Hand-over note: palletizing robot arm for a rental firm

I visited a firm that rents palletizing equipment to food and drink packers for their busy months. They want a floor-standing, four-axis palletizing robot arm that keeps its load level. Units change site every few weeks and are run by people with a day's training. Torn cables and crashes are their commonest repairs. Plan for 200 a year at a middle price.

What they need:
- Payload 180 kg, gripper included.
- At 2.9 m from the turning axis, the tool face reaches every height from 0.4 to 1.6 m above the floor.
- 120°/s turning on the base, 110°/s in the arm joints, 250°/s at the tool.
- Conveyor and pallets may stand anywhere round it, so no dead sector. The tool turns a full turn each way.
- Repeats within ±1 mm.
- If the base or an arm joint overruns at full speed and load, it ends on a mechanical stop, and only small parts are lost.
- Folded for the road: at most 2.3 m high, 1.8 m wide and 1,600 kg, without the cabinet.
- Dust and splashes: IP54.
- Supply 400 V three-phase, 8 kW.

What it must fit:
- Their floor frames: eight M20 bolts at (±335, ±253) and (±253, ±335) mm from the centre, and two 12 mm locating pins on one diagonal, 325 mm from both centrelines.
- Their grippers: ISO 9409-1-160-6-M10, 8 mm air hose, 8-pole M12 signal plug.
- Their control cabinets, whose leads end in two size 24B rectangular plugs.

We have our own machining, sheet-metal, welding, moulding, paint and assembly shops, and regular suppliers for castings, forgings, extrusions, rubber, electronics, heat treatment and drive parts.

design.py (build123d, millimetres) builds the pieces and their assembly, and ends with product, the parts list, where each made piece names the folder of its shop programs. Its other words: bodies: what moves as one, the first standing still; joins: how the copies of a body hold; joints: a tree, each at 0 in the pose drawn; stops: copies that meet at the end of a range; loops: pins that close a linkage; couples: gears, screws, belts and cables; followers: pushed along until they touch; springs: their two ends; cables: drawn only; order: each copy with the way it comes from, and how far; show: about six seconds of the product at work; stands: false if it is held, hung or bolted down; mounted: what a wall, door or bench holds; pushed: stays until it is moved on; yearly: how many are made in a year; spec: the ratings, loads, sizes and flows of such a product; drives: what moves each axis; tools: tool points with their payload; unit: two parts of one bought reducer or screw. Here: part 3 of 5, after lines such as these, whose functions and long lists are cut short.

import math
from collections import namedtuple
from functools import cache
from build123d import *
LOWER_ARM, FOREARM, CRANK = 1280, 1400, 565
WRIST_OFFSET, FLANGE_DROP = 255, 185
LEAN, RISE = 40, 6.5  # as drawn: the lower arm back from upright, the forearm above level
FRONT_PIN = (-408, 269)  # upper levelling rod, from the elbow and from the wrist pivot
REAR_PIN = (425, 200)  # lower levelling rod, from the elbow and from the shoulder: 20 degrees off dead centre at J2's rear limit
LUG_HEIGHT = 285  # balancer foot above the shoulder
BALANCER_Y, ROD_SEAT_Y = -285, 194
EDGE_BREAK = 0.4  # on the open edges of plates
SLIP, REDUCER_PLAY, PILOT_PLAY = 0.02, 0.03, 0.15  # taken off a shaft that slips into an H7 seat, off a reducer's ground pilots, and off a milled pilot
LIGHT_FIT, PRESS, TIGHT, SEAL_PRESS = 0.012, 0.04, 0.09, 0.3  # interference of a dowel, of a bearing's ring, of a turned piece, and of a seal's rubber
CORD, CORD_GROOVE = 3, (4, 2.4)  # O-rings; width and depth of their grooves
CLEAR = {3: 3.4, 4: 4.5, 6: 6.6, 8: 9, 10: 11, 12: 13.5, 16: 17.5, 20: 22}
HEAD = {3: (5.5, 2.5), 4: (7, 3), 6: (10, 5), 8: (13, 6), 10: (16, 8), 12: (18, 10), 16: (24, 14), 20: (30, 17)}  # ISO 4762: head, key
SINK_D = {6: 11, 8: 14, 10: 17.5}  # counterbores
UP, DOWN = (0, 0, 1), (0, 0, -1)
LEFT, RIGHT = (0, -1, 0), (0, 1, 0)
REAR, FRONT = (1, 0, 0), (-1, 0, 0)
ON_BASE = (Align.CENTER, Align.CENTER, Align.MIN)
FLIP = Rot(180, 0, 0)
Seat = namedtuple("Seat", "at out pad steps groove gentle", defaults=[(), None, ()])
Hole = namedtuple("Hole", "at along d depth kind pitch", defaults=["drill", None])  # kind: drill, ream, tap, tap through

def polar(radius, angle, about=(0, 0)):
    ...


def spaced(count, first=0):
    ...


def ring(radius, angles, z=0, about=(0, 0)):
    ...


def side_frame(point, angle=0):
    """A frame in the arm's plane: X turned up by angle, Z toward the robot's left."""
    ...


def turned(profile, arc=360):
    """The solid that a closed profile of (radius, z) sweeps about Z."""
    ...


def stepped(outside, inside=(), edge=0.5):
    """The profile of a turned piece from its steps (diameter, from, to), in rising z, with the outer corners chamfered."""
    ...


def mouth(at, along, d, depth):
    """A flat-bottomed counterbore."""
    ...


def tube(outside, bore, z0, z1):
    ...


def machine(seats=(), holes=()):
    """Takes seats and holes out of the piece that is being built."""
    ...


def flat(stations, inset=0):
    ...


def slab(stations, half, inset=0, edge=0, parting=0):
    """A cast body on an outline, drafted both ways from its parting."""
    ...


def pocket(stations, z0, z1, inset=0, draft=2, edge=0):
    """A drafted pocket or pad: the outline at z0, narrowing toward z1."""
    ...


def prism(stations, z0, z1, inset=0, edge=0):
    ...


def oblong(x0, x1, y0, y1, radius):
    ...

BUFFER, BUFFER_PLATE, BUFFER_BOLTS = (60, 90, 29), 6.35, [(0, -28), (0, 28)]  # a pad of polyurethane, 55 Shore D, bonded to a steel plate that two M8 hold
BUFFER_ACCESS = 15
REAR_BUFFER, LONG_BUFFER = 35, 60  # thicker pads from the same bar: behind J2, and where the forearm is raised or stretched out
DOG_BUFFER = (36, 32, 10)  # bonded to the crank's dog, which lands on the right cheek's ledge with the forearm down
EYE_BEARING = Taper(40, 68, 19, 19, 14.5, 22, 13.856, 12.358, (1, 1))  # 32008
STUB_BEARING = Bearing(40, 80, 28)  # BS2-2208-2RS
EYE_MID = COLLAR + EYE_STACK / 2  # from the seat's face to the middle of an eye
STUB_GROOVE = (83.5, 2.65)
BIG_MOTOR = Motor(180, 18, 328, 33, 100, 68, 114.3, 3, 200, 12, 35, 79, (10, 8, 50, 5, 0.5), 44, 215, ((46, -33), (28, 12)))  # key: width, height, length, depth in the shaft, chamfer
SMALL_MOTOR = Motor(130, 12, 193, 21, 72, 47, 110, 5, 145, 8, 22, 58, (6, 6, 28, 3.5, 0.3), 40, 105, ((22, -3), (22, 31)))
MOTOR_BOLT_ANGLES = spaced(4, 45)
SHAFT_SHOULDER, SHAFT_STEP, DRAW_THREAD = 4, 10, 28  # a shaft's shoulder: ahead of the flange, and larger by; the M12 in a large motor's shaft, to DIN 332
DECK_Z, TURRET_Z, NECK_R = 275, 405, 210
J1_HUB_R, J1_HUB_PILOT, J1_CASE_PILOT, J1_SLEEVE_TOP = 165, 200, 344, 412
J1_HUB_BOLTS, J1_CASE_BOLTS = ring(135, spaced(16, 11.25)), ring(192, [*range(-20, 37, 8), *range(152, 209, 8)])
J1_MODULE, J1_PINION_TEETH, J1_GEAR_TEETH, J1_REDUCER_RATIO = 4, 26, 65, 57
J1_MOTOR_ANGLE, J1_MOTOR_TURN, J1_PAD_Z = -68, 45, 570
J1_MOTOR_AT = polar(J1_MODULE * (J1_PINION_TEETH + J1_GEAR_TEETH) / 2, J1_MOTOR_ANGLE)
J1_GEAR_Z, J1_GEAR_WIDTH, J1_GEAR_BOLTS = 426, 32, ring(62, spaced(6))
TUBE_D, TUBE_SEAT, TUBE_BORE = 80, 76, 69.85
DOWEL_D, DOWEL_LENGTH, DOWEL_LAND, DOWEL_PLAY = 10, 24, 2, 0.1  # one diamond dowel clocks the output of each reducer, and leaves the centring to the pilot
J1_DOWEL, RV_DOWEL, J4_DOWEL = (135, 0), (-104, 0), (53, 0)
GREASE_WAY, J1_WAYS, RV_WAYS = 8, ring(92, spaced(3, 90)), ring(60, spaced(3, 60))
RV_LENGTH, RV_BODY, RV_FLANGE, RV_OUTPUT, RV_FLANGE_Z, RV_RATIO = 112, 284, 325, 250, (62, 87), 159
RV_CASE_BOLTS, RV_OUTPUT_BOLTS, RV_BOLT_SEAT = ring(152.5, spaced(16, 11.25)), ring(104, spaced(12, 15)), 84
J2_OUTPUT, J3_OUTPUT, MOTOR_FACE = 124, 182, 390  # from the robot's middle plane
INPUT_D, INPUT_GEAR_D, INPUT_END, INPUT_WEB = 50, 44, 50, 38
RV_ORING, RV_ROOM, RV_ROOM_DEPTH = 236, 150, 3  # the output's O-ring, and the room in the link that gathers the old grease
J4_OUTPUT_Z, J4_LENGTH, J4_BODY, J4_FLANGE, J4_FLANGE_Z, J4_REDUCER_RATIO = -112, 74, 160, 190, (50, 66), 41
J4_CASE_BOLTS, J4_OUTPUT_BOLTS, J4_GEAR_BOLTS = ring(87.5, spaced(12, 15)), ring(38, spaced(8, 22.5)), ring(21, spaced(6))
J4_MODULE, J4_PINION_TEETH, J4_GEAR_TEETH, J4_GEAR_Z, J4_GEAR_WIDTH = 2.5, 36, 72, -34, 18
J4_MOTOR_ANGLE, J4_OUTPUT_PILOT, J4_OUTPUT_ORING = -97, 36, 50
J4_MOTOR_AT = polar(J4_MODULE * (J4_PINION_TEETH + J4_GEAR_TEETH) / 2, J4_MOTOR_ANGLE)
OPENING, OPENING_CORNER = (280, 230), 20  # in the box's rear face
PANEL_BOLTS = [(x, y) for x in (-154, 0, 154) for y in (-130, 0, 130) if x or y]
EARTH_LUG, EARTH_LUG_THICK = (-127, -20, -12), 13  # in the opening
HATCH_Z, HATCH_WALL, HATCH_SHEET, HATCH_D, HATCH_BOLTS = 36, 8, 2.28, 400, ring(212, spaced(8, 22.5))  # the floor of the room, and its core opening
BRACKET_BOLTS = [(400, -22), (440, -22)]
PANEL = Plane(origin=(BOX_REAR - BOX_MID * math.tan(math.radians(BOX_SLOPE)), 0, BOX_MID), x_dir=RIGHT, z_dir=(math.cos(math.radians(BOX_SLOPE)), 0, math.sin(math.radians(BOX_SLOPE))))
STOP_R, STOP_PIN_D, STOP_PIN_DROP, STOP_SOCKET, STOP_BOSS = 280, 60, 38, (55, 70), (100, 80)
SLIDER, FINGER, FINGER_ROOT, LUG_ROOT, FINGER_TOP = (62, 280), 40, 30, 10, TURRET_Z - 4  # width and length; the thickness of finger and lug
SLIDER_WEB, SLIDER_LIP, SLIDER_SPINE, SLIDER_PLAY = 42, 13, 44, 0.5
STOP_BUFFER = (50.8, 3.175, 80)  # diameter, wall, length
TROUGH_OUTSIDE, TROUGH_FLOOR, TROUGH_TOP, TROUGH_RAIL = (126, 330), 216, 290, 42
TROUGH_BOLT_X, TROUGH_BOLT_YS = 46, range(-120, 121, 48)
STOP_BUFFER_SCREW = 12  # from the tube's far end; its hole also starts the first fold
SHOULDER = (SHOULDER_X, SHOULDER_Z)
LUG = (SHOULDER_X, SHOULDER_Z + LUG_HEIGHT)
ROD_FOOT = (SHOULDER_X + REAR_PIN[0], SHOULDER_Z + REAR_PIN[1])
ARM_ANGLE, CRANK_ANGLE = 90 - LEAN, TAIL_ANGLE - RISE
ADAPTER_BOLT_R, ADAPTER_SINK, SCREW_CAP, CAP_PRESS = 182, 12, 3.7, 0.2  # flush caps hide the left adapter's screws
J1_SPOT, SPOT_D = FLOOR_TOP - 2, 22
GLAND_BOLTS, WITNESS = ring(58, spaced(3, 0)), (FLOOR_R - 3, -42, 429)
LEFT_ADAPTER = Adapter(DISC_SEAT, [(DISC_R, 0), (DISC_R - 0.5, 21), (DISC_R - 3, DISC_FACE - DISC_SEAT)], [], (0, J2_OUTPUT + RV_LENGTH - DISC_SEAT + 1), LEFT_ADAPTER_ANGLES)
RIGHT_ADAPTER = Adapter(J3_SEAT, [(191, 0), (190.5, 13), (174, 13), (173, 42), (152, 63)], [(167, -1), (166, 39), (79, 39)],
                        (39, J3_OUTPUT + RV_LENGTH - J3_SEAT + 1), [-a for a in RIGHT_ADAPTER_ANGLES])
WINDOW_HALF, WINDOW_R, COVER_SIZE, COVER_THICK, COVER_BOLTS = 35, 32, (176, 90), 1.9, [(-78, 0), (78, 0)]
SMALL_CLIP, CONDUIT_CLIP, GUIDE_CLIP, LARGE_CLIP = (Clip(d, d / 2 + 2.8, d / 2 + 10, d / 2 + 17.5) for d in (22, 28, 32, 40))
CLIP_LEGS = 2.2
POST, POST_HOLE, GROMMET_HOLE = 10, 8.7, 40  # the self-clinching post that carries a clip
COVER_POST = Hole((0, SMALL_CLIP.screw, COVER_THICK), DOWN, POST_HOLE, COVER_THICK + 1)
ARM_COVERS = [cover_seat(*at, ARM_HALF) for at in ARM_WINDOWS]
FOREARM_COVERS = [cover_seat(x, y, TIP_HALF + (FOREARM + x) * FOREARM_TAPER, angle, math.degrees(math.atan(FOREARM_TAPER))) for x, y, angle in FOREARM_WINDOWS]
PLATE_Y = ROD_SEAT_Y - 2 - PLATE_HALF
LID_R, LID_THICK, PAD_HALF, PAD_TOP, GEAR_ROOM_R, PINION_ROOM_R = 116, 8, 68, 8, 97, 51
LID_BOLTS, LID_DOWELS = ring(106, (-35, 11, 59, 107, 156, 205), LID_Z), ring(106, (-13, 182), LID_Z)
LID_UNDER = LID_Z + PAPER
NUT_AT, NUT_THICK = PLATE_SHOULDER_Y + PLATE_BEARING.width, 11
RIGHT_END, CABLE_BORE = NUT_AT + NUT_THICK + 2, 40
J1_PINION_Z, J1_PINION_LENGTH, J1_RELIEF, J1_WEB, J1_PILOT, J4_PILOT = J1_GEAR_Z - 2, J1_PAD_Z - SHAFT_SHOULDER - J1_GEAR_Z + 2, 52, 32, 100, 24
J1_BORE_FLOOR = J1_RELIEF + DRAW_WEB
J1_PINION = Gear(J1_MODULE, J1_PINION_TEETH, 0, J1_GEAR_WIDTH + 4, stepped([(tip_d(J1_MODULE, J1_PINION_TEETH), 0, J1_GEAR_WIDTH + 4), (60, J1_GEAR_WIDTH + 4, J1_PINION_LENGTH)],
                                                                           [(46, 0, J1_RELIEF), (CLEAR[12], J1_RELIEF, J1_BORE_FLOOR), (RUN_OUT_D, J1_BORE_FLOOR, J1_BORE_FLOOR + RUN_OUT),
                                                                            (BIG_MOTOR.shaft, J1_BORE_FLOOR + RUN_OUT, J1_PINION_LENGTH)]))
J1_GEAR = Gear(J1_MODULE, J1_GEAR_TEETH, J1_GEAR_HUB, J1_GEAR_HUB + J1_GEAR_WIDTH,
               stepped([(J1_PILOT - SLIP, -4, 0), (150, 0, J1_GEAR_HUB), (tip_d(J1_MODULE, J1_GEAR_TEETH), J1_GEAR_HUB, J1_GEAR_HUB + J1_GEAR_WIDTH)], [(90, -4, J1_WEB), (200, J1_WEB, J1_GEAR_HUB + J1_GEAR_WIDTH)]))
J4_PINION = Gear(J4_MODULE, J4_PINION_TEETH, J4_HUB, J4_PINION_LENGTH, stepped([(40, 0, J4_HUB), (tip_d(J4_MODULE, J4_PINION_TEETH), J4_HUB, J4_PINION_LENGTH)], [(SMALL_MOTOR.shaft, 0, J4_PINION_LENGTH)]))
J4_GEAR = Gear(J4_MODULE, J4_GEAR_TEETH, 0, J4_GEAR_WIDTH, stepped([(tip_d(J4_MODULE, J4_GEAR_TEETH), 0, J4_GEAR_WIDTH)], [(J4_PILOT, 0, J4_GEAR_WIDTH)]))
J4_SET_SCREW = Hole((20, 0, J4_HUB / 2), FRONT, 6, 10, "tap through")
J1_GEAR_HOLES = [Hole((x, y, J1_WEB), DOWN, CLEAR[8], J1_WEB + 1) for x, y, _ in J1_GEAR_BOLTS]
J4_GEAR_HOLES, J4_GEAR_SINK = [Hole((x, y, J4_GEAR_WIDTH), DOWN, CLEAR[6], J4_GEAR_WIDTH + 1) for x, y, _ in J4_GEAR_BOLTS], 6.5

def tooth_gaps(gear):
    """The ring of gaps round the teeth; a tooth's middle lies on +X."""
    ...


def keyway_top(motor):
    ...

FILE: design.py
def make_pinion(gear, motor, *holes, floor=0):
    with BuildPart() as pinion:
        add(turned(gear.blank))
        add(tooth_gaps(gear), mode=Mode.SUBTRACT)
        with Locations((0, 0, floor)):
            Box(keyway_top(motor), motor.key[0], 400, align=(Align.MIN, Align.CENTER, Align.MIN), mode=Mode.SUBTRACT)  # DIN 6885
        machine(holes=holes)
    return pinion.part


def make_j1_pinion():
    return make_pinion(J1_PINION, BIG_MOTOR, floor=J1_BORE_FLOOR)


def make_j4_pinion():
    return make_pinion(J4_PINION, SMALL_MOTOR, J4_SET_SCREW)


def make_j1_gear():
    with BuildPart() as gear:
        add(turned(J1_GEAR.blank))
        add(tooth_gaps(J1_GEAR), mode=Mode.SUBTRACT)
        machine(holes=J1_GEAR_HOLES)
    return gear.part


def make_j4_gear():
    with BuildPart() as gear:
        add(turned(J4_GEAR.blank))
        add(tooth_gaps(J4_GEAR), mode=Mode.SUBTRACT)
        machine(holes=J4_GEAR_HOLES)
        add([mouth(h.at, DOWN, SINK_D[6], J4_GEAR_SINK) for h in J4_GEAR_HOLES], mode=Mode.SUBTRACT)
    return gear.part


# ---------------------------------------------------------------- balancer: z along its axis, from the foot toward the elbow
BARREL_R, BARREL_LENGTH, BARREL_WALL, BARREL_FLOOR, BARREL_MOUTH = 130, 778, 6, 20, 230
HEAD_PILOT, HEAD_PILOT_LENGTH = BARREL_MOUTH - PILOT_PLAY, 6
HEAD_THICK, HEAD_EYE, HEAD_EYE_R, HEAD_EYE_HALF, HEAD_SINK, HEAD_POCKET = 22, 117, 68, 55, 7, 62
ROD_D, ROD_START, ROD_LENGTH, FOOT_EYE_R, FOOT_EYE_HALF, FOOT_SHANK = 38.1, 80, 720, 68, 35, 94
SPRINGS = [(224, 21, 11), (174, 17, 15)]  # outside, wire, active coils; the outer one is too stout to buckle
SPRING_STEP, SPRING_SEATS, SPRING_PRELOAD = 10, (180, 138), 150  # each spring's seat, and its squeeze with the arm upright
# The rod runs behind a wiper in two self-lubricating bushes, one at each end of a sleeve that is packed with grease
GUIDE_D, GUIDE_SEAT, GUIDE_NECK, GUIDE_WAY, GUIDE_LENGTH, ROD_WAY = 66, 60, 57, 41.275, 240, 60

BUSH_D, BUSH_LENGTH, WIPER_D, WIPER_WIDTH = 47.625, 38.1, 50.8, 6.35
GUIDE_SLEEVE = stepped([(GUIDE_D + TIGHT, 0, GUIDE_SEAT), (GUIDE_NECK, GUIDE_SEAT, GUIDE_LENGTH)],
                       [(WIPER_D, 0, WIPER_WIDTH), (BUSH_D, WIPER_WIDTH, WIPER_WIDTH + 1 + BUSH_LENGTH), (GUIDE_WAY, WIPER_WIDTH + 1 + BUSH_LENGTH, GUIDE_LENGTH - BUSH_LENGTH), (BUSH_D, GUIDE_LENGTH - BUSH_LENGTH, GUIDE_LENGTH)], 0.6)
HEAD_BOLTS = ring(122.5, spaced(16, 11.25))
BARREL_INSIDE = [(0, -1), (ROD_WAY / 2, -1), (ROD_WAY / 2, GUIDE_SEAT + 8), (46, GUIDE_SEAT + 8), (50, BARREL_FLOOR + 2 * SPRING_STEP),
                 *[(SPRING_SEATS[k] / 2, BARREL_FLOOR + (k + j) * SPRING_STEP) for k in (1, 0) for j in (1, 0)],
                 (BARREL_R - BARREL_WALL - 3, BARREL_FLOOR), (BARREL_R - BARREL_WALL, BARREL_FLOOR + 8), (BARREL_R - BARREL_WALL, BARREL_LENGTH - 50), (BARREL_MOUTH / 2 - 2, BARREL_LENGTH - 28)]
BARREL_SEATS = [Seat((0, 0, 0), DOWN, 2 * BARREL_R, [(GUIDE_D, GUIDE_SEAT)]), Seat((0, 0, BARREL_LENGTH), UP, 2 * BARREL_R, [(BARREL_MOUTH, 8)])]
BARREL_HOLES = [Hole((x, y, BARREL_LENGTH), DOWN, 6, 18, "tap") for x, y, _ in HEAD_BOLTS]


def stub_seat(at, out, half, relief):
    """The bore for a spherical roller bearing, with its circlip, its shoulder and a relief for the inner ring."""
    width = STUB_BEARING.width / 2
    return Seat(at, out, 0, [(STUB_BEARING.outside - PRESS, half + width), (70, half + width + relief)], (STUB_GROOVE[0], half - width - STUB_GROOVE[1], STUB_GROOVE[1]))


HEAD_SEATS = [stub_seat((-HEAD_EYE_HALF, 0, HEAD_EYE), FRONT, HEAD_EYE_HALF, 4), Seat((HEAD_EYE_HALF, 0, HEAD_EYE), REAR, 0, [(56, HEAD_EYE_HALF)])]
HEAD_HOLES = [Hole((x, y, HEAD_THICK), DOWN, CLEAR[6], HEAD_THICK + 1) for x, y, _ in HEAD_BOLTS]
FOOT_OUTLINE = [(0, 0, FOOT_EYE_R), (74, -58, -16), (FOOT_SHANK - 4, -38, 4), (FOOT_SHANK - 4, 38, 4), (74, 58, -16)]
FOOT_SEATS = [stub_seat((0, 0, FOOT_EYE_HALF), UP, FOOT_EYE_HALF, FOOT_EYE_HALF - 13), Seat((FOOT_SHANK, 0, 0), REAR, 0, [(ROD_D + 0.1, FOOT_SHANK - ROD_START)])]
FOOT_THREAD = Hole((ROD_START, 0, 0), FRONT, 20, 26, "tap")
ROD_HOLES = [Hole((0, 0, 0), UP, 20, 42, "tap"), Hole((0, 0, ROD_LENGTH), DOWN, 20, 42, "tap")]
SEAT_SOCKET, SEAT_SCREW, SEAT_HEIGHT = 8, 24, 34
# The slender inner spring rides on a plastic tube, which the seat carries, and which reaches through five sixths of it at full squeeze
SPRING_GUIDE_D, SPRING_GUIDE_BORE, SPRING_GUIDE_LENGTH, SPRING_GUIDE_PILOT, SPRING_GUIDE_NOSE = 136, 107.95, 290, (110, 5), (6, 25)
SPRING_GUIDE_BOLTS = ring(61.5, spaced(6))
SPRING_SEAT = stepped([(SPRING_GUIDE_PILOT[0] - PILOT_PLAY, 1 - SPRING_GUIDE_PILOT[1], 0), *[(SPRING_SEATS[1 - k], k * SPRING_STEP, (k + 1) * SPRING_STEP) for k in range(2)], (SPRINGS[0][0] - 2, 2 * SPRING_STEP, SEAT_HEIGHT)],
                      [(ROD_D + 0.1, 1 - SPRING_GUIDE_PILOT[1], SEAT_SOCKET), (CLEAR[20], SEAT_SOCKET, SEAT_SCREW), (160, SEAT_SCREW, SEAT_HEIGHT)])
SPRING_SEAT_HOLES = [Hole((x, y, SEAT_SCREW), DOWN, CLEAR[6], SEAT_SCREW + 1) for x, y, _ in SPRING_GUIDE_BOLTS]
SPRING_GUIDE = [(SPRING_GUIDE_D / 2 - SPRING_GUIDE_NOSE[0], -SPRING_GUIDE_LENGTH), (SPRING_GUIDE_D / 2, SPRING_GUIDE_NOSE[1] - SPRING_GUIDE_LENGTH), (SPRING_GUIDE_D / 2, 0),
                (SPRING_GUIDE_PILOT[0] / 2, 0), (SPRING_GUIDE_PILOT[0] / 2, -SPRING_GUIDE_PILOT[1]), (SPRING_GUIDE_BORE / 2, -SPRING_GUIDE_PILOT[1]), (SPRING_GUIDE_BORE / 2, -SPRING_GUIDE_LENGTH)]
SPRING_GUIDE_HOLES = [Hole(p, DOWN, 6, 19, "tap") for p in SPRING_GUIDE_BOLTS]
EYE_CAP_THICK, EYE_CAP_FLOOR = 10, 2  # a thin cup, which is pierced to draw it
EYE_CAP = stepped([(STUB_BEARING.outside + TIGHT, 0, EYE_CAP_THICK)], [(74, 0, EYE_CAP_THICK - EYE_CAP_FLOOR), (0, EYE_CAP_THICK - EYE_CAP_FLOOR, EYE_CAP_THICK)])

ELBOW = polar(LOWER_ARM, 90 - LEAN, SHOULDER)
SPAN = math.dist(LUG, ELBOW)
BALANCER_ANGLE = math.degrees(math.atan2(ELBOW[1] - LUG[1], ELBOW[0] - LUG[0]))
SPAN_MIN, SPAN_MAX = LOWER_ARM - LUG_HEIGHT, math.hypot(LOWER_ARM, LUG_HEIGHT)
BARREL_AT, SEAT_AT = SPAN - HEAD_EYE - BARREL_LENGTH, ROD_START + ROD_LENGTH - SEAT_SOCKET


def spring_length(k):
    """As drawn."""
    return SEAT_AT + (2 - k) * SPRING_STEP - BARREL_AT - BARREL_FLOOR - k * SPRING_STEP


def free_length(k):
    return spring_length(k) + SPAN - SPAN_MIN + SPRING_PRELOAD


def barrel_skin():
    return turned([(0, 0), (BARREL_R - 3, 0), (BARREL_R, 3), (BARREL_R, BARREL_LENGTH), (0, BARREL_LENGTH)])


def barrel_room(beyond=1):
    return turned([*BARREL_INSIDE, (BARREL_MOUTH / 2 - 2, BARREL_LENGTH + beyond), (0, BARREL_LENGTH + beyond)])


def make_balancer_barrel():
    with BuildPart() as barrel:
        add(barrel_skin())
        add(barrel_room(), mode=Mode.SUBTRACT)
        machine(BARREL_SEATS, BARREL_HOLES)
    return barrel.part


@cache
def head_body():
    with BuildPart() as body:
        add(turned([(0, -HEAD_PILOT_LENGTH), (HEAD_PILOT / 2 - 1, -HEAD_PILOT_LENGTH), (HEAD_PILOT / 2, 1 - HEAD_PILOT_LENGTH), (HEAD_PILOT / 2, 0),
                    (BARREL_R, 0), (BARREL_R - 0.5, HEAD_THICK - 1), (BARREL_R - 1, HEAD_THICK), (0, HEAD_THICK)]))
        add(Plane.YZ * prism([(-64, HEAD_THICK - 4, 8), (64, HEAD_THICK - 4, 8), (0, HEAD_EYE, HEAD_EYE_R)], -HEAD_EYE_HALF, HEAD_EYE_HALF, edge=3))
        add([turned([(0, -7), (100, -7), (96, 6), (0, 6)]), pocket(oblong(-42, 42, -55, 55, 14), 5, HEAD_POCKET, edge=10)], mode=Mode.SUBTRACT)  # keep the walls even
    return body.part


def make_balancer_head():
    with BuildPart() as head:
        add(head_body())
        machine(HEAD_SEATS, HEAD_HOLES)
        add([mouth(h.at, DOWN, SINK_D[6], HEAD_SINK) for h in HEAD_HOLES], mode=Mode.SUBTRACT)
    return head.part


def foot_skin():
    return slab(FOOT_OUTLINE, FOOT_EYE_HALF, edge=2)


def make_rod_eye():
    with BuildPart() as eye:
        add(foot_skin())
        machine(FOOT_SEATS, [FOOT_THREAD])
    return eye.part


def make_balancer_rod():
    with BuildPart() as rod:
        Cylinder(ROD_D / 2, ROD_LENGTH, align=ON_BASE)
        machine(holes=ROD_HOLES)
    return rod.part


def make_spring_seat():
    with BuildPart() as seat:
        add(turned(SPRING_SEAT))
        machine(holes=SPRING_SEAT_HOLES)
    return seat.part


def make_spring_guide():
    with BuildPart() as guide:
        add(turned(SPRING_GUIDE))
        machine(holes=SPRING_GUIDE_HOLES)
    return guide.part


def make_guide_sleeve():
    return turned(GUIDE_SLEEVE)


def make_guide_bush():
    return turned(stepped([(BUSH_D + PRESS, 0, BUSH_LENGTH)], [(ROD_D + 0.12, 0, BUSH_LENGTH)]))


def make_eye_cap():
    return turned(EYE_CAP)


def make_spring(k):
    outside, wire, _ = SPRINGS[k]
    return turned([(outside / 2 - wire, 0), (outside / 2, 0), (outside / 2, spring_length(k)), (outside / 2 - wire, spring_length(k))])


# ---------------------------------------------------------------- connector plate with what it carries, and bottom cover
SHEET, THICK_SHEET, PANEL_SIZE, PANEL_CORNER = 3.04, 6.35, (330, 282), 8
GASKET_THICK, PANEL_SPACER, SPACER_D, GASKET_HOLE = 6, 4, 10, 9.6  # the foam holds its spacers, and is squeezed down to them
SOCKETS, SOCKET_CUTOUT, SOCKET_BOLTS = [(-72, -45), (72, -45)], (108, 35), [(x, y) for x in (-65, 65) for y in (-16, 16)]  # size 24B housings
AIR_INLET, EARTH_AT = (105, 25), (-100, 5)
BOARD_AT, BOARD_SIZE, BOARD_THICK, BOARD_BOLTS, STANDOFF, STANDOFF_HOLE = (-70, 60), (76, 56), 1.6, [(x, y) for x in (-33, 33) for y in (-23, 23)], 16, 4.2
BOARD_IN, BOARD_OUT, PLUG_HEIGHT = (24, 0), (-5, 19), 7  # the board's two plugs
BATTERY_AT, BATTERY_BODY, BATTERY_BOLTS = (40, 70), (66, 38, 22), [(-40, 0), (40, 0)]
SHELF_AT, SHELF_BOLTS, CLIP_DEPTH = (0, -90), [(x, 0) for x in (-80, -25, 25, 80)], 105  # the bracket that takes the cables' twist off the sockets


def shifted(points, by):
    return [(x + by[0], y + by[1]) for x, y in points]


PANEL_CUT_HOLES = [*[(p, CLEAR[6]) for p in PANEL_BOLTS], (AIR_INLET, 16.5)]
PANEL_HOLES = [
    *[Hole((*p, THICK_SHEET), DOWN, 4, THICK_SHEET + 0.5, "tap through")
      for points, by in (*[(SOCKET_BOLTS, s) for s in SOCKETS], (BATTERY_BOLTS, BATTERY_AT), (SHELF_BOLTS, SHELF_AT)) for p in shifted(points, by)],
    *[Hole((*p, THICK_SHEET), DOWN, STANDOFF_HOLE, THICK_SHEET + 1) for p in shifted(BOARD_BOLTS, BOARD_AT)],
    Hole((*EARTH_AT, THICK_SHEET), DOWN, 6, THICK_SHEET + 0.5, "tap through"),
]


def panel_blank():
    with BuildSketch() as blank:
        RectangleRounded(*PANEL_SIZE, PANEL_CORNER)
        with Locations(*SOCKETS):
            RectangleRounded(*SOCKET_CUTOUT, 3, mode=Mode.SUBTRACT)
        with Locations(BATTERY_AT):
            RectangleRounded(BATTERY_BODY[0] + 1, BATTERY_BODY[1] + 1, 3, mode=Mode.SUBTRACT)
        for at, d in PANEL_CUT_HOLES:
            with Locations(at):
                Circle(d / 2, mode=Mode.SUBTRACT)
    return blank.sketch


def make_connector_plate():
    with BuildPart() as plate:
        extrude(panel_blank(), amount=THICK_SHEET)
        chamfer(plate.faces().sort_by(Axis.Z)[-1].outer_wire().edges(), EDGE_BREAK)
        machine(holes=PANEL_HOLES)
    return plate.part


def make_gasket():
    with BuildPart() as gasket:
        with BuildSketch():
            RectangleRounded(*PANEL_SIZE, PANEL_CORNER)
            RectangleRounded(*OPENING, OPENING_CORNER, mode=Mode.SUBTRACT)
            with Locations(*PANEL_BOLTS):
                Circle(GASKET_HOLE / 2, mode=Mode.SUBTRACT)
        extrude(amount=GASKET_THICK)
    return gasket.part


HATCH_COVER_D = 450


def make_hatch_disc(thick, hole_d, opening=0):
    with BuildPart() as disc:
        with BuildSketch():
            Circle(HATCH_COVER_D / 2)
            with Locations(*HATCH_BOLTS):
                Circle(hole_d / 2, mode=Mode.SUBTRACT)
            if opening:
                Circle(opening / 2, mode=Mode.SUBTRACT)
        extrude(amount=thick)
    return disc.part


def make_bottom_cover():
    with BuildPart() as cover:
        add(make_hatch_disc(HATCH_SHEET, CLEAR[6]))
        chamfer(cover.faces().sort_by(Axis.Z)[-1].outer_wire().edges(), EDGE_BREAK)
    return cover.part


def make_bottom_gasket():
    return make_hatch_disc(GASKET_THICK, GASKET_HOLE, HATCH_D)


def make_battery_board():
    with BuildPart() as board:
        with BuildSketch():
            Rectangle(*BOARD_SIZE)
            with Locations(*BOARD_BOLTS):
                Circle(1.6, mode=Mode.SUBTRACT)
        extrude(amount=BOARD_THICK)
    return board.part


# ---------------------------------------------------------------- brackets, gland and buffer
# Two bent brackets: the foot lies on z = 0, and the leg rises at its -Y edge; leg: its outline from the end of the bend.
Bracket = namedtuple("Bracket", "half foot holes hole_d leg posts")
BRACKET_AT, BEND_R = (420, -22), SHEET
# J1 is at its zero when a straightedge laid along this bracket's leg meets the witness hole in the turret's rim.
ZERO_BRACKET = Bracket(35, (-14, 12), shifted(BRACKET_BOLTS, (-BRACKET_AT[0], -BRACKET_AT[1])), CLEAR[6], [(-35, 0), (35, 0), (35, 12), (-22, 34), (-35, 12)], [])
SHELF_CLIPS = [(SOCKETS[0][0], LARGE_CLIP), (SOCKETS[1][0], SMALL_CLIP)]
SHELF_HALF, SHELF_FOOT = 105, (-12, 12)
SHELF_UNDER = SHELF_FOOT[0] - BEND_R
CABLE_BRACKET = Bracket(SHELF_HALF, SHELF_FOOT, SHELF_BOLTS, CLEAR[4], [(-SHELF_HALF, 0), (SHELF_HALF, 0), (SHELF_HALF, 114), (-SHELF_HALF + 25, 114), (-SHELF_HALF, 89)],
                        [Hole((x + clip.screw, SHELF_UNDER, CLIP_DEPTH), LEFT, POST_HOLE, SHEET + 1) for x, clip in SHELF_CLIPS])


def make_bracket(size):
    with BuildPart() as bracket:
        with BuildSketch():
            with Locations((0, sum(size.foot) / 2)):
                Rectangle(2 * size.half, size.foot[1] - size.foot[0])
            with Locations(*size.holes):
                Circle(size.hole_d / 2, mode=Mode.SUBTRACT)
        extrude(amount=SHEET)
        revolve(bracket.faces().sort_by(Axis.Y)[0], Axis((0, size.foot[0], SHEET + BEND_R), FRONT), 90)
        with BuildSketch(Plane.XZ.offset(BEND_R - size.foot[0])):
            Polygon(*[(x, z + SHEET + BEND_R) for x, z in size.leg], align=None)
        extrude(amount=SHEET)
        machine(holes=size.posts)
    return bracket.part


def make_zero_bracket():
    return make_bracket(ZERO_BRACKET)


def make_cable_bracket():
    return make_bracket(CABLE_BRACKET)


# The gland on the turret closes the cable tube and grips each line, which goes in by a slit; its ring squeezes it down to the spacers
POWER_D, WRIST_POWER_D, SIGNAL_D, AIR_D, TOOL_D, CONDUIT_D, LEAD_D = 17, 11, 8, 8, 6, 28, 4
GLAND_D, RUBBER_THICK, GLAND_SPACER, SLIT = 140, 10, 8, 0.4
LINES = {"J1 power": (POWER_D, 15, -38), "J1 signal": (SIGNAL_D, 25, -84), "J2 power": (POWER_D, 15, -130), "J2 signal": (SIGNAL_D, 25, -168), "J3 power": (POWER_D, 15, 54), "J3 signal": (SIGNAL_D, 25, 10),
         "J4 power": (WRIST_POWER_D, 13, 148), "J4 signal": (SIGNAL_D, 25, 166), "air": (AIR_D, 25, 99), "tool": (TOOL_D, 25, 129)}  # diameter; radius and angle in the tube


def gland_disc(hole_d):
    with BuildSketch() as disc:
        Circle(GLAND_D / 2)
        with Locations(*GLAND_BOLTS):
            Circle(hole_d / 2, mode=Mode.SUBTRACT)
    return disc.sketch


def make_gland():
    with BuildPart() as gland:
        with BuildSketch():
            add(gland_disc(SPACER_D))
            for d, radius, angle in LINES.values():
                with Locations(Rot(0, 0, angle) * Pos(radius, 0)):
                    Circle(d / 2, mode=Mode.SUBTRACT)
                    Rectangle(GLAND_D, SLIT, align=(Align.MIN, Align.CENTER), mode=Mode.SUBTRACT)
        extrude(amount=RUBBER_THICK)
    return gland.part


def make_gland_ring():
    with BuildPart() as gland_ring:
        with BuildSketch():
            add(gland_disc(CLEAR[6]))
            Circle(TUBE_SEAT / 2, mode=Mode.SUBTRACT)
        extrude(amount=THICK_SHEET)
    return gland_ring.part


def make_cable_bush():
    """Keeps the cables off the edges of the right trunnion's bore; it is slit, and goes round them once their plugs are through."""
    with BuildPart() as bush:
        with BuildSketch():
            Circle(CABLE_BORE / 2 - 0.1)
            Circle(12.5, mode=Mode.SUBTRACT)
            Rectangle(CABLE_BORE, SLIT, align=(Align.MAX, Align.CENTER), mode=Mode.SUBTRACT)
        extrude(amount=RUBBER_THICK)
    return bush.part


def make_pad(size, thick, corner, hole_d):
    with BuildPart() as pad:
        with BuildSketch():
            Rectangle(*size[:2])
            if corner:
                fillet(vertices(), corner)
            with Locations(*BUFFER_BOLTS):
                Circle(hole_d / 2, mode=Mode.SUBTRACT)
        extrude(amount=thick)
    return pad.part


def make_buffer():
    return make_pad(BUFFER, BUFFER[2], 0, BUFFER_ACCESS)


def make_buffer_plate():
    return make_pad(BUFFER, BUFFER_PLATE, 4, CLEAR[8])


def make_rear_buffer():
    return make_pad(BUFFER, REAR_BUFFER, 0, BUFFER_ACCESS)


def make_long_buffer():
    return make_pad(BUFFER, LONG_BUFFER, 0, BUFFER_ACCESS)


def make_dog_buffer():
    with BuildPart() as pad:
        Box(*DOG_BUFFER, align=ON_BASE)
    return pad.part


STOP_BUFFER_HOLE = Hole((STOP_BUFFER[0] / 2, 0, STOP_BUFFER_SCREW), FRONT, CLEAR[6], STOP_BUFFER[0] + 1)
STOP_PIN = stepped([(STOP_PIN_D, -STOP_PIN_DROP, 0), (STOP_SOCKET[0] + TIGHT, 0, STOP_SOCKET[1] - 1)], edge=1)
STOP_COVER_THICK = 19.05
STOP_COVER_HOLES = [Hole((TROUGH_BOLT_X, y, STOP_COVER_THICK), DOWN, CLEAR[12], STOP_COVER_THICK + 1) for y in TROUGH_BOLT_YS]
# The slider from its lug up to its finger; z = 0 is the covers' underside.
LUG_DEPTH, FINGER_HEIGHT = TROUGH_TOP - TROUGH_FLOOR - 2, FINGER_TOP - TROUGH_TOP
SLIDER_HALF = [(FINGER / 2 - 1, 1 - LUG_DEPTH, 1), (FINGER / 2 + LUG_ROOT, -SLIDER_LIP - LUG_ROOT, -LUG_ROOT), (SLIDER[1] / 2 - 3, 3 - SLIDER_LIP, 3), (SLIDER[1] / 2 - 3, STOP_COVER_THICK + SLIDER_LIP - 3, 3),
               (FINGER / 2 + FINGER_ROOT, SLIDER_SPINE + FINGER_ROOT, -FINGER_ROOT), (FINGER / 2 - 2, FINGER_HEIGHT - 2, 2)]
SLIDER_OUTLINE = [*SLIDER_HALF, *[(-y, z, r) for y, z, r in SLIDER_HALF[::-1]]]
SLIDER_GROOVE = (-SLIDER_PLAY, STOP_COVER_THICK + SLIDER_PLAY)


def make_stop_buffer():
    d, wall, length = STOP_BUFFER
    with BuildPart() as buffer:
        add(tube(d, d - 2 * wall, 0, length))
        machine(holes=[STOP_BUFFER_HOLE])
    return buffer.part


def make_stop_pin():
    return turned(STOP_PIN)


def make_stop_slider():
    low, high = SLIDER_GROOVE
    with BuildPart() as slider:
        with BuildSketch(Plane.YZ):
            add(flat(SLIDER_OUTLINE))
        extrude(amount=SLIDER[0] / 2, both=True)
        with Locations(*[(side * (SLIDER_WEB + SLIDER[0]) / 2, 0, low) for side in (-1, 1)]):
            Box(SLIDER[0], SLIDER[1] + 2, high - low, align=ON_BASE, mode=Mode.SUBTRACT)
    return slider.part


def stop_cover_blank():
    return flat(oblong(SLIDER_WEB / 2 + SLIDER_PLAY, TROUGH_OUTSIDE[0] / 2, -TROUGH_OUTSIDE[1] / 2, TROUGH_OUTSIDE[1] / 2, 8))


def make_stop_cover():
    with BuildPart() as cover:
        extrude(stop_cover_blank(), amount=STOP_COVER_THICK, dir=UP)
        machine(holes=STOP_COVER_HOLES)
    return cover.part


# ---------------------------------------------------------------- bought units
GAP = 0.04  # between the fixed and the turning part of a unit


def make_sleeved(outside, inside=(), holes=(), sinks=(), grooves=()):
    """A turned part of a unit, with plain holes (point, diameter, from, to) and O-ring grooves (outside, bore, from, to)."""
    with BuildPart() as part:
        add(turned(stepped(outside, inside, 0.6)))
        for p, d, z0, z1 in (*holes, *sinks):
            with Locations((*p[:2], z0)):
                Cylinder(d / 2, z1 - z0, align=ON_BASE, mode=Mode.SUBTRACT)
        for groove in grooves:
            add(tube(*groove), mode=Mode.SUBTRACT)
    return part.part


J1_HEIGHT, J1_BOLT_SEAT, J1_TOP, J1_ORING, HUB_ORING = TURRET_Z - DECK_Z, 103, J1_SLEEVE_TOP - DECK_Z, 178, 155  # the hub's O-ring lies outside its screws, whose holes open into the grease
HARD_WASHER, TURRET_WASHER, BONDED, DOWEL_DEPTH = 2.3, 2, 1.5, DOWEL_LENGTH / 2 + 1


def make_j1_reducer_hub():
    d, top = 2 * J1_HUB_R, J1_HEIGHT - 5
    return make_sleeved([(J1_HUB_PILOT - REDUCER_PLAY, -5, 0), (d, 0, 45), (d + 24, 45, 85), (d, 85, top)], [(90, -5, 65), (170 + GAP, 65, 90), (150 + GAP, 90, top)],
                        [(p, CLEAR[16], -5, top) for p in J1_HUB_BOLTS] + [(p, GREASE_WAY, -5, top) for p in J1_WAYS] + [(J1_DOWEL, DOWEL_D + DOWEL_PLAY, 0, DOWEL_DEPTH)],
                        [(p, 26, J1_BOLT_SEAT, top) for p in J1_HUB_BOLTS], [(2 * HUB_ORING + 4, 2 * HUB_ORING - 4, 0, 2.4)])


def make_j1_reducer_case():
    d = 2 * J1_HUB_R + GAP
    return make_sleeved([(2 * NECK_R, 3, J1_HEIGHT), (J1_CASE_PILOT - REDUCER_PLAY, J1_HEIGHT, J1_HEIGHT + 5)], [(d, 3, 45 - GAP), (d + 24, 45 - GAP, 85 + GAP), (d, 85 + GAP, J1_HEIGHT + 5)],
                        [(p, 12, J1_HEIGHT - 28, J1_HEIGHT) for p in J1_CASE_BOLTS], grooves=[(2 * J1_ORING + 4, 2 * J1_ORING - 4, J1_HEIGHT - 2.4, J1_HEIGHT)])


def make_j1_reducer_input():
    return make_sleeved([(170, 65 + GAP, 90 - GAP), (150, 90 - GAP, J1_TOP)], [(90, 65 + GAP, J1_TOP - 5), (J1_PILOT, J1_TOP - 5, J1_TOP)], [(p, 8, J1_TOP - 22, J1_TOP) for p in J1_GEAR_BOLTS])


RV_ORINGS = (RV_FLANGE_Z[0] - 8, RV_LENGTH - 4)


def make_shoulder_reducer_case():
    (z0, z1), d = RV_FLANGE_Z, RV_OUTPUT + GAP
    return make_sleeved([(RV_BODY - REDUCER_PLAY, 20, z0), (RV_FLANGE, z0, z1), (RV_BODY - REDUCER_PLAY, z1, RV_LENGTH)], [(d, 20, 40 - GAP), (d + 14, 40 - GAP, 90 + GAP), (d, 90 + GAP, RV_LENGTH)],
                        [(p, CLEAR[12], z0, z1) for p in RV_CASE_BOLTS], grooves=[(RV_BODY, RV_BODY - 4.8, z - 2, z + 2) for z in RV_ORINGS])


def make_shoulder_reducer_carrier():
    d, top = RV_OUTPUT - REDUCER_PLAY, RV_LENGTH - 2
    return make_sleeved([(d, 0, 40), (d + 14, 40, 90), (d, 90, top)], [(0, 0, INPUT_END - 5), (INPUT_GEAR_D + 1, INPUT_END - 5, top)],
                        [(p, CLEAR[16], 0, top) for p in RV_OUTPUT_BOLTS] + [(p, GREASE_WAY, 0, top) for p in RV_WAYS] + [(RV_DOWEL, DOWEL_D + DOWEL_PLAY, 0, DOWEL_DEPTH)],
                        [(p, 26, RV_BOLT_SEAT, top) for p in RV_OUTPUT_BOLTS], [(RV_ORING + 4, RV_ORING - 4, 0, 2.4)])


def make_shoulder_reducer_input(output):
    """A bolt draws it onto the end of the motor's shaft; its teeth pass the seal."""
    top, floor, land = (MOTOR_FACE - output - length for length in (8, BIG_MOTOR.shaft_length, 90))
    with BuildPart() as shaft:
        add(make_sleeved([(INPUT_GEAR_D, INPUT_END, land), (INPUT_D, land, top)], [(20, INPUT_END, floor - INPUT_WEB), (CLEAR[12], floor - INPUT_WEB, floor), (BIG_MOTOR.shaft, floor, top)]))
        with Locations((0, 0, floor)):
            Box(keyway_top(BIG_MOTOR), BIG_MOTOR.key[0], 100, align=(Align.MIN, Align.CENTER, Align.MIN), mode=Mode.SUBTRACT)
    return shaft.part


J4_INPUT_TOP = J4_GEAR_Z - J4_OUTPUT_Z


def make_j4_reducer_case():
    (z0, z1), d = J4_FLANGE_Z, 128 + GAP
    return make_sleeved([(J4_BODY - REDUCER_PLAY, 4, z0), (J4_FLANGE, z0, z1), (J4_BODY - REDUCER_PLAY, z1, J4_LENGTH)], [(d, 4, 25 - GAP), (d + 12, 25 - GAP, 55 + GAP), (d, 55 + GAP, J4_LENGTH)],
                        [(p, CLEAR[8], z0, z1) for p in J4_CASE_BOLTS], grooves=[(J4_BODY, J4_BODY - 4.8, z0 - 10, z0 - 6)])


def make_j4_reducer_carrier():
    return make_sleeved([(128, 0, 25), (140, 25, 55), (128, 55, J4_LENGTH)], [(J4_OUTPUT_PILOT, 0, 6), (0, 6, 35), (72 + GAP, 35, 55), (60 + GAP, 55, J4_LENGTH)],
                        [(p, 12, 0, 24) for p in J4_OUTPUT_BOLTS] + [((0, 0), GREASE_WAY, 0, 40), (J4_DOWEL, DOWEL_D + DOWEL_PLAY, 0, DOWEL_DEPTH)],
                        grooves=[(J4_OUTPUT_ORING + 4, J4_OUTPUT_ORING - 4, 0, 2.4)])


def make_j4_reducer_input():
    return make_sleeved([(72, 35 + GAP, 55 - GAP), (60, 55 - GAP, J4_INPUT_TOP), (J4_PILOT - SLIP, J4_INPUT_TOP, J4_INPUT_TOP + 5)],
                        [(GREASE_WAY, 35 + GAP, J4_INPUT_TOP + 5)], [(p, 6, J4_INPUT_TOP - 17, J4_INPUT_TOP) for p in J4_GEAR_BOLTS])


def motor_inside(m):
    """Diameter, start and end of the rotor's core, the brake and the encoder."""
    return (round(0.6 * m.square), m.flange + 15, round(0.72 * m.length)), (round(0.72 * m.square), round(0.78 * m.length), m.length - 12), (round(0.75 * m.cap), m.length + 6, m.length + m.cap_length - 12)


def plug_points(m):
    """The mouths of a motor's two angled sockets, which face its flange."""
    return [(m.square / 2 + d / 2 + 6, y, m.plug_at - d + 4) for d, y in m.plugs]


def make_motor_housing(m):
    """z = 0 is the flange's face; the shaft points to -z."""
    with BuildPart() as housing:
        with BuildSketch():
            RectangleRounded(m.square, m.square, 7)
            with Locations(*ring(m.bolt_circle / 2, MOTOR_BOLT_ANGLES)):
                Circle(CLEAR[m.bolt] / 2, mode=Mode.SUBTRACT)
        extrude(amount=m.flange)
        with BuildSketch(Plane.XY.offset(m.flange)) as frame:
            Rectangle(m.square - 2, m.square - 2 * m.notch)
            Rectangle(m.square - 2 * m.notch, m.square - 2)
            fillet(frame.vertices(), 2.5)
        extrude(amount=m.length - m.flange)
        with BuildSketch(Plane.XY.offset(m.length)) as cap:
            Rectangle(m.cap, m.cap)
            chamfer(cap.vertices(), 0.06 * m.cap)
        extrude(amount=m.cap_length)
        chamfer(housing.edges().group_by(Axis.Z)[-1], 1.5)
        add(tube(m.spigot - SLIP, 0, -m.spigot_length, 0))
        for (x, y, z), (d, _) in zip(plug_points(m), m.plugs):
            with Locations((m.square / 2 - 2, y, z)):
                Box(d + 8, d, d + 6, align=(Align.MIN, Align.CENTER, Align.MIN))
            add(Pos(x, y) * tube(d - 5, 0, z - 10, z))
        core, brake, encoder = motor_inside(m)
        add([tube(m.shaft + GAP, 0, -10, m.length), tube(14 + GAP, 0, m.length, encoder[1]), tube(core[0] + 1.5, 0, core[1] - GAP, core[2] + GAP),
             tube(m.shaft + SHAFT_STEP + GAP, 0, -10, m.flange + 1), tube(brake[0], 0, *brake[1:]), tube(encoder[0], 0, *encoder[1:])], mode=Mode.SUBTRACT)
    return housing.part


def keyseat(m):
    """The floor of the keyseat in a motor's shaft, on +X."""
    return Plane(origin=(m.shaft / 2 - m.key[3], 0, -m.key_at), x_dir=UP, z_dir=REAR)


def make_key(m):
    """DIN 6885 A."""
    width, height, length, _, edge = m.key
    with BuildPart() as key:
        with BuildSketch():
            SlotOverall(length, width)
        extrude(amount=height)
        chamfer(key.edges().group_by(Axis.Z)[0] + key.edges().group_by(Axis.Z)[-1], edge)
    return key.part


def make_motor_rotor(m):
    core, _, encoder = motor_inside(m)
    with BuildPart() as rotor:
        add(turned(stepped([(m.shaft, -m.shaft_length, -SHAFT_SHOULDER), (m.shaft + SHAFT_STEP, -SHAFT_SHOULDER, m.flange), (m.shaft, m.flange, core[1]), core,
                            (m.shaft, core[2], m.length - 1), (14, m.length - 1, encoder[2] - 12)])))
        with BuildSketch(keyseat(m)):
            SlotOverall(m.key[2], m.key[0])
        extrude(amount=m.key[1], mode=Mode.SUBTRACT)
        if m is BIG_MOTOR:
            add(tube(12, 0, -m.shaft_length, DRAW_THREAD - m.shaft_length), mode=Mode.SUBTRACT)
    return rotor.part


def make_motor_brake(m):
    d, z0, z1 = motor_inside(m)[1]
    return tube(d, m.shaft + 1, z0, z1)


def make_motor_encoder(m):
    d, z0, z1 = motor_inside(m)[2]
    return turned(stepped([(d, z0, z1)], [(15, z0, z1 - 10), (0, z1 - 10, z1)]))


def plug_length(d):
    return 2 * d - 4


def make_motor_plug(d):
    return turned(stepped([(d - 6, -plug_length(d), -d), (d, -d, 0)], [(0, -plug_length(d), -10.5), (d - 5, -10.5, 0)], 1))


def apex(size):
    """Where a taper bearing's cones meet: the height, and from there to a roller's middle."""
    reach = (size.bore + size.outside) / 4 / math.sin(math.radians(size.lean))
    return size.width - 0.53 * size.cone - reach * math.cos(math.radians(size.lean)), reach


def make_cup(size):
    """z = 0 is the cup's back."""
    slope, (low, _) = math.tan(math.radians(size.angle)), apex(size)
    with BuildPart() as cup:
        Cylinder(size.outside / 2, size.cup, align=ON_BASE)
        fillet(cup.edges().filter_by(GeomType.CIRCLE).sort_by(Axis.Z)[0], size.corners[1])
        Cone(GAP - low * slope, GAP + (size.cup - low) * slope, size.cup, align=ON_BASE, mode=Mode.SUBTRACT)
    return cup.part


def make_cone(size):
    """The cone with its rollers and cage."""
    (meet, reach), lean, taper = apex(size), math.radians(size.lean), math.radians(size.angle - size.lean)
    roller, length, front = 2 * reach * math.tan(taper), 0.68 * size.cone, size.width - size.cone
    low, high = size.width - 0.87 * size.cone, size.width - 0.19 * size.cone
    small, large = ((z - meet) * math.tan(lean - taper) + 0.05 for z in (low, high))
    cage, flare = (size.bore + size.outside) / 4 + 0.2 * roller, 0.41 * size.cone * math.tan(lean)
    with BuildPart() as cone:
        with Locations((0, 0, (low + high) / 2)):
            Cone(cage - flare, cage + flare, 0.82 * size.cone)
            Cone(cage - flare - 0.12 * roller, cage + flare - 0.12 * roller, 0.82 * size.cone, mode=Mode.SUBTRACT)
        with Locations(*[Rot(0, 0, a) * Pos(0, 0, meet) * Rot(0, size.lean, 0) * Pos(0, 0, reach) for a in spaced(size.rollers)]):
            Cone((reach - length / 2) * math.tan(taper), (reach + length / 2) * math.tan(taper), length)
        add(turned([(size.bore / 2, front), (small + 0.12 * roller, front), (small + 0.12 * roller, low), (small, low), (large, high),
                    (large + 0.35 * roller, high), (large + 0.35 * roller, size.width), (size.bore / 2, size.width)]))
        fillet(cone.edges().filter_by(GeomType.CIRCLE).group_by(Axis.Z)[-1].sort_by(SortBy.RADIUS)[0], size.corners[0])
    return cone.part


def make_outer_ring(size):
    bore, outside, width = size
    d = 0.62 * outside + 0.38 * bore + GAP
    return turned(stepped([(outside, 0, width)], [(d, 0, 4), (d + 7, 4, width - 4), (d, width - 4, width)], 1))


def make_inner_ring(size):
    bore, outside, width = size
    d = 0.62 * outside + 0.38 * bore
    return turned(stepped([(d, 0, 4 + GAP), (d + 7, 4 + GAP, width - 4 - GAP), (d, width - 4 - GAP, width)], [(bore, 0, width)], 1))


def make_seal(shaft, outside, width):
    """DIN 3760; z = 0 is the air side."""
    r, big = shaft / 2, (outside + SEAL_PRESS) / 2
    return turned([(r + 1, 0), (big, 0), (big, width), (big - 2, width), (big - 2, 2), (r + 3, 2), (r + 3, width - 1), (r + 1.2, width - 1), (r - 0.2, width - 2.5), (r + 1, width - 4)])


def make_end_cap():
    r = (EYE_BEARING.outside + SEAL_PRESS) / 2
    return turned([(0, 0), (r, 0), (r, 8), (r - 3, 8), (r - 3, 2), (0, 2)])


def make_screw_cap():
    return turned(stepped([(SINK_D[8] + CAP_PRESS, 0, SCREW_CAP)], [(11, 0, SCREW_CAP - 1.5), (0, SCREW_CAP - 1.5, SCREW_CAP)], 0.2))


def make_circlip(bore, groove, thick, width):
    """width: the mean of its tapering section."""
    with BuildPart() as clip:
        with BuildSketch():
            Circle(groove / 2)
            Circle(groove / 2 - width, mode=Mode.SUBTRACT)
            Rectangle(groove, 0.2 * bore, align=(Align.MIN, Align.CENTER), mode=Mode.SUBTRACT)
        extrude(amount=thick)
    return clip.part


def make_locknut():
    with BuildPart() as nut:
        add(turned(stepped([(80, 0, NUT_THICK)], [(60, 0, NUT_THICK)], 1)))
        with PolarLocations(40, 4):
            Box(6, 7, 30, mode=Mode.SUBTRACT)
    return nut.part


def make_oring(bore):
    with BuildPart() as oring:
        Torus((bore + CORD) / 2, CORD / 2)
    return oring.part

def hexagon(across_flats, z0, z1, mode=Mode.ADD, turn=0):
    with BuildSketch(Plane.XY.offset(z0)) as sketch:
        RegularPolygon(across_flats / 2, 6, major_radius=False, rotation=turn)
    extrude(sketch.sketch, amount=z1 - z0, mode=mode)


@cache
def make_screw(d, length):
    head, key = HEAD[d]
    with BuildPart() as screw:
        add(turned([(0, -length), (d / 2 - 0.5, -length), (d / 2, 0.5 - length), (d / 2, 0), (head / 2, 0), (head / 2, 0.9 * d), (head / 2 - 0.1 * d, d), (0, d)]))
        hexagon(key, 0.45 * d, d, Mode.SUBTRACT)
    return screw.part


def make_set_screw(d, length):
    with BuildPart() as screw:
        add(tube(d, 0, -length, 0))
        hexagon(d / 2, -d / 2.5, 0, Mode.SUBTRACT)
    return screw.part


def make_output_dowel():
    """Its head bears on two lands along Y, and is relieved along X, toward the pilot."""
    with BuildPart() as dowel:
        add(turned(stepped([(DOWEL_D + LIGHT_FIT, 0, DOWEL_LENGTH / 2), (DOWEL_D, DOWEL_LENGTH / 2, DOWEL_LENGTH)], edge=1)))
        with BuildSketch(Plane.XY.offset(DOWEL_LENGTH / 2)):
            Circle(DOWEL_D)
            x, y = DOWEL_LAND / 2, DOWEL_D / 2
            Polygon((x, -y), (0.4 * DOWEL_D, 0), (x, y), (-x, y), (-0.4 * DOWEL_D, 0), (-x, -y), align=None, mode=Mode.SUBTRACT)
        extrude(amount=DOWEL_LENGTH, mode=Mode.SUBTRACT)
    return dowel.part


def make_grease_nipple():
    with BuildPart() as nipple:
        add(turned([(0, -5.5), (4.4, -5.5), (5, -4.9), (5, 0), (3, 0), (3, 3), (2.45, 4.4), (2.45, 5.8), (3.25, 6.8), (3.25, 7.9), (1.6, 10.5), (1, 10.5), (1, 10), (0, 10)]))
        hexagon(11, 0, 3, turn=30)
        add(tube(2.5, 0, -5.5, 3), mode=Mode.SUBTRACT)
        with Locations((0, 0, 9.6)):
            Sphere(0.9)
    return nipple.part


def make_grease_plug(d=10, length=8):
    with BuildPart() as plug:
        add(turned(stepped([(d, -length, 0)])))
        hexagon(d / 2, -length / 2, 0, Mode.SUBTRACT)
    return plug.part


def make_air_outlet():
    with BuildPart() as fitting:
        add(turned(stepped([(13.157, -7, 0), (14, 0, 22)])))
        hexagon(15, 0, 8)
        add(tube(8, 0, -7, 22), mode=Mode.SUBTRACT)
    return fitting.part


def make_tool_socket():
    with BuildPart() as socket:
        add(turned(stepped([(16, -8, 0), (15, 0, 14)], [(0, -8, 6), (12, 6, 14)])))
        hexagon(19, 0, 4)
        add(tube(8, 0, 5, 13))
    return socket.part


def make_air_inlet():
    with BuildPart() as union:
        add(turned(stepped([(16, -24, 0), (14, 0, 16)])))
        hexagon(19, 0, 5)
        add(tube(8, 0, -24, 16), mode=Mode.SUBTRACT)
    return union.part


def make_inlet_nut():
    with BuildPart() as nut:
        hexagon(19, 0, 4)
        add(tube(16, 0, 0, 4), mode=Mode.SUBTRACT)
    return nut.part


def make_socket():
    """A bulkhead housing with its insert and the pegs for the hood's levers."""
    with BuildPart() as socket:
        with BuildSketch():
            RectangleRounded(140, 43, 4)
            with Locations(*SOCKET_BOLTS):
                Circle(CLEAR[4] / 2, mode=Mode.SUBTRACT)
        extrude(amount=4)
        with BuildSketch():
            RectangleRounded(120, 43, 5)
        extrude(amount=28)
        with BuildSketch(Plane.XY.offset(14)):
            RectangleRounded(111, 35, 2)
        extrude(amount=14, mode=Mode.SUBTRACT)
        with BuildSketch(Plane.XY.offset(-16)):
            RectangleRounded(102, 32, 3)
        extrude(amount=38)
        with GridLocations(60, 1, 2, 1):
            with Locations((0, 0, 18)):
                Cylinder(3.5, 53, rotation=(90, 0, 0))
    return socket.part


def make_battery():
    """z = 0 is the flange's underside; the lid is outside."""
    with BuildPart() as battery:
        with BuildSketch():
            RectangleRounded(92, 50, 6)
            with Locations(*BATTERY_BOLTS):
                Circle(CLEAR[4] / 2, mode=Mode.SUBTRACT)
        extrude(amount=4)
        with BuildSketch(Plane.XY.offset(7)):
            RectangleRounded(*BATTERY_BODY[:2], 3)
        extrude(amount=-7 - BATTERY_BODY[2])
    return battery.part


def make_clip(clip):
    """The bundle runs along Y, and the screw stands at +X."""
    with BuildPart() as part:
        with BuildSketch():
            with Locations((clip.end / 2, 0)):
                Rectangle(clip.end, 15)
            with Locations((clip.screw, 0)):
                Circle(3.2, mode=Mode.SUBTRACT)
        extrude(amount=CLIP_LEGS)
        with Locations((0, 0, clip.centre)):
            Cylinder(clip.centre - 0.1, 17.4, rotation=(90, 0, 0))
            Cylinder(clip.d / 2, 20, rotation=(90, 0, 0), mode=Mode.SUBTRACT)
    return part.part


def make_grommet():
    """z = 0 is the cover's inner face."""
    flange, top = 2.2, COVER_THICK + 0.1
    return turned(stepped([(48, -flange, 0), (GROMMET_HOLE, 0, top), (48, top, top + flange)], [(32, -flange, top + flange)], 0.7))


TAG_THICK, TOOTHED_THICK = 1, 0.7


def make_earth_tag():
    with BuildPart() as tag:
        with BuildSketch():
            Circle(6)
            Rectangle(20, 6, align=(Align.MIN, Align.CENTER))
            Circle(3.2, mode=Mode.SUBTRACT)
        extrude(amount=TAG_THICK)
        with Locations((16, 0, 2.8)):
            Cylinder(2.8, 9, rotation=(0, 90, 0))
    return tag.part


# ---------------------------------------------------------------- where the links stand
CRANK_PIN, WRIST_PIVOT = polar(CRANK, CRANK_ANGLE, SHOULDER), polar(FOREARM, 180 - RISE, ELBOW)
TAIL_PIN, (PLATE_REAR, PLATE_FRONT), (EAR_PIN,) = polar(CRANK, CRANK_ANGLE, ELBOW), shifted([REAR_PIN, FRONT_PIN], ELBOW), shifted([FRONT_PIN], WRIST_PIVOT)
ROD_Y = ROD_SEAT_Y + EYE_MID


def lift(z):
    return Pos(0, 0, z)


def turn(angle):
    return Rot(0, 0, angle)


def pattern(frame, points, z, way=Pos()):
    return [frame * Pos(p[0], p[1], z) * way for p in points]


def both_ways(frames, z):
    return [frame * side * lift(z) for frame in frames for side in (Pos(), FLIP)]


WORLD = Pos()
ON_ARM, ON_CRANK, ON_FOREARM, ON_LINK = side_frame(SHOULDER, ARM_ANGLE), side_frame(SHOULDER, CRANK_ANGLE), side_frame(ELBOW, -RISE), side_frame(CRANK_PIN, ARM_ANGLE)
ON_PLATE = side_frame(ELBOW) * lift(-PLATE_Y)
ON_LOWER_ROD, ON_UPPER_ROD = side_frame(ROD_FOOT, ARM_ANGLE) * lift(-ROD_Y), side_frame(EAR_PIN, -RISE) * lift(-ROD_Y)
ON_WRIST = Pos(WRIST_PIVOT[0] - WRIST_OFFSET, 0, WRIST_PIVOT[1])
ON_PIVOT, ON_ELBOW = side_frame(WRIST_PIVOT) * FLIP, side_frame(ELBOW, ARM_ANGLE)
ON_BALANCER = Plane(origin=(LUG[0], BALANCER_Y, LUG[1]), x_dir=LEFT, z_dir=(ELBOW[0] - LUG[0], 0, ELBOW[1] - LUG[1])).location
ON_HEAD = ON_BALANCER * lift(BARREL_AT + BARREL_LENGTH)
ON_PANEL = PANEL.location * lift(PANEL_SPACER)
SIDES = [side_frame(SHOULDER), side_frame(SHOULDER) * FLIP]
RV_CASES = [SIDES[0] * lift(J2_OUTPUT), SIDES[1] * lift(J3_OUTPUT)]
RV_CARRIERS = [ON_ARM * lift(J2_OUTPUT), ON_CRANK * FLIP * lift(J3_OUTPUT)]
ADAPTERS = [(SIDES[0] * lift(LEFT_ADAPTER.seat), LEFT_ADAPTER), (SIDES[1] * lift(RIGHT_ADAPTER.seat), RIGHT_ADAPTER)]
BIG_MOTORS = [Pos(*J1_MOTOR_AT, J1_PAD_Z) * turn(90 + J1_MOTOR_TURN), *[side * lift(MOTOR_FACE) for side in SIDES]]
J4_MOTOR = ON_WRIST * Pos(*J4_MOTOR_AT, PAD_TOP) * turn(90)
COVERS, OUTLET = [ON_ARM * ARM_COVERS[0], *[ON_FOREARM * seat for seat in FOREARM_COVERS]], ON_ARM * ARM_COVERS[1]
ON_HATCH = lift(HATCH_Z) * FLIP
ON_SHELF = ON_PANEL * Pos(*SHELF_AT) * FLIP
# Each post from the face that it lies flush with, and the clips on them; the wrist's clip lies under a lid screw.
POSTS = [*[frame * Pos(*COVER_POST.at) * FLIP * turn(-90) for frame in COVERS], *[ON_SHELF * Plane(origin=hole.at, x_dir=REAR, z_dir=hole.along).location for hole in CABLE_BRACKET.posts]]
LID_SCREWS = pattern(ON_WRIST, LID_BOLTS, LID_UNDER + LID_THICK)
# The conduit is clamped on the wrist and in the forearm's middle; it slides in the guide clip between them, and its slack lies in a bow.
CLIP_SIZES = [SMALL_CLIP, GUIDE_CLIP, CONDUIT_CLIP, SMALL_CLIP, *[clip for _, clip in SHELF_CLIPS], CONDUIT_CLIP]
CLIPS = [screw * Pos(-clip.screw, 0) for screw, clip in zip([*[post * lift(POST) for post in POSTS], LID_SCREWS[1] * turn(90)], CLIP_SIZES)]
EARTHS = [ON_PANEL * Pos(*EARTH_AT) * FLIP, PANEL.location * Pos(*EARTH_LUG) * turn(90)]

HUB_SCREWS = pattern(WORLD, J1_HUB_BOLTS, DECK_Z + J1_BOLT_SEAT)
TURRET_SCREWS = pattern(WORLD, J1_CASE_BOLTS, J1_SPOT)
CARRIER_SCREWS = [place for frame in RV_CARRIERS for place in pattern(frame, RV_OUTPUT_BOLTS, RV_BOLT_SEAT)]
OUTPUT_DOWELS = [frame * Pos(*p, -DOWEL_LENGTH / 2) for frame, p in ((lift(DECK_Z), J1_DOWEL), *[(frame, RV_DOWEL) for frame in RV_CARRIERS], (ON_WRIST * lift(J4_OUTPUT_Z), J4_DOWEL))]

# Each gear shows its pinion a tooth, and each pinion shows it a gap.
J1_MESH, J1_ROTOR = turn(J1_MOTOR_ANGLE), Pos(*J1_MOTOR_AT) * turn(J1_MOTOR_ANGLE + 180 / J1_PINION_TEETH)
J4_MESH, J4_ROTOR = ON_WRIST * turn(J4_MOTOR_ANGLE), ON_WRIST * Pos(*J4_MOTOR_AT) * turn(J4_MOTOR_ANGLE + 180 / J4_PINION_TEETH)
BIG_ROTORS = [J1_ROTOR * lift(J1_PAD_Z), *BIG_MOTORS[1:]]
DRAW_SEATS = [J1_ROTOR * lift(J1_PINION_Z + J1_RELIEF) * FLIP, *[frame * lift(-BIG_MOTOR.shaft_length - INPUT_WEB) * FLIP for frame in BIG_ROTORS[1:]]]
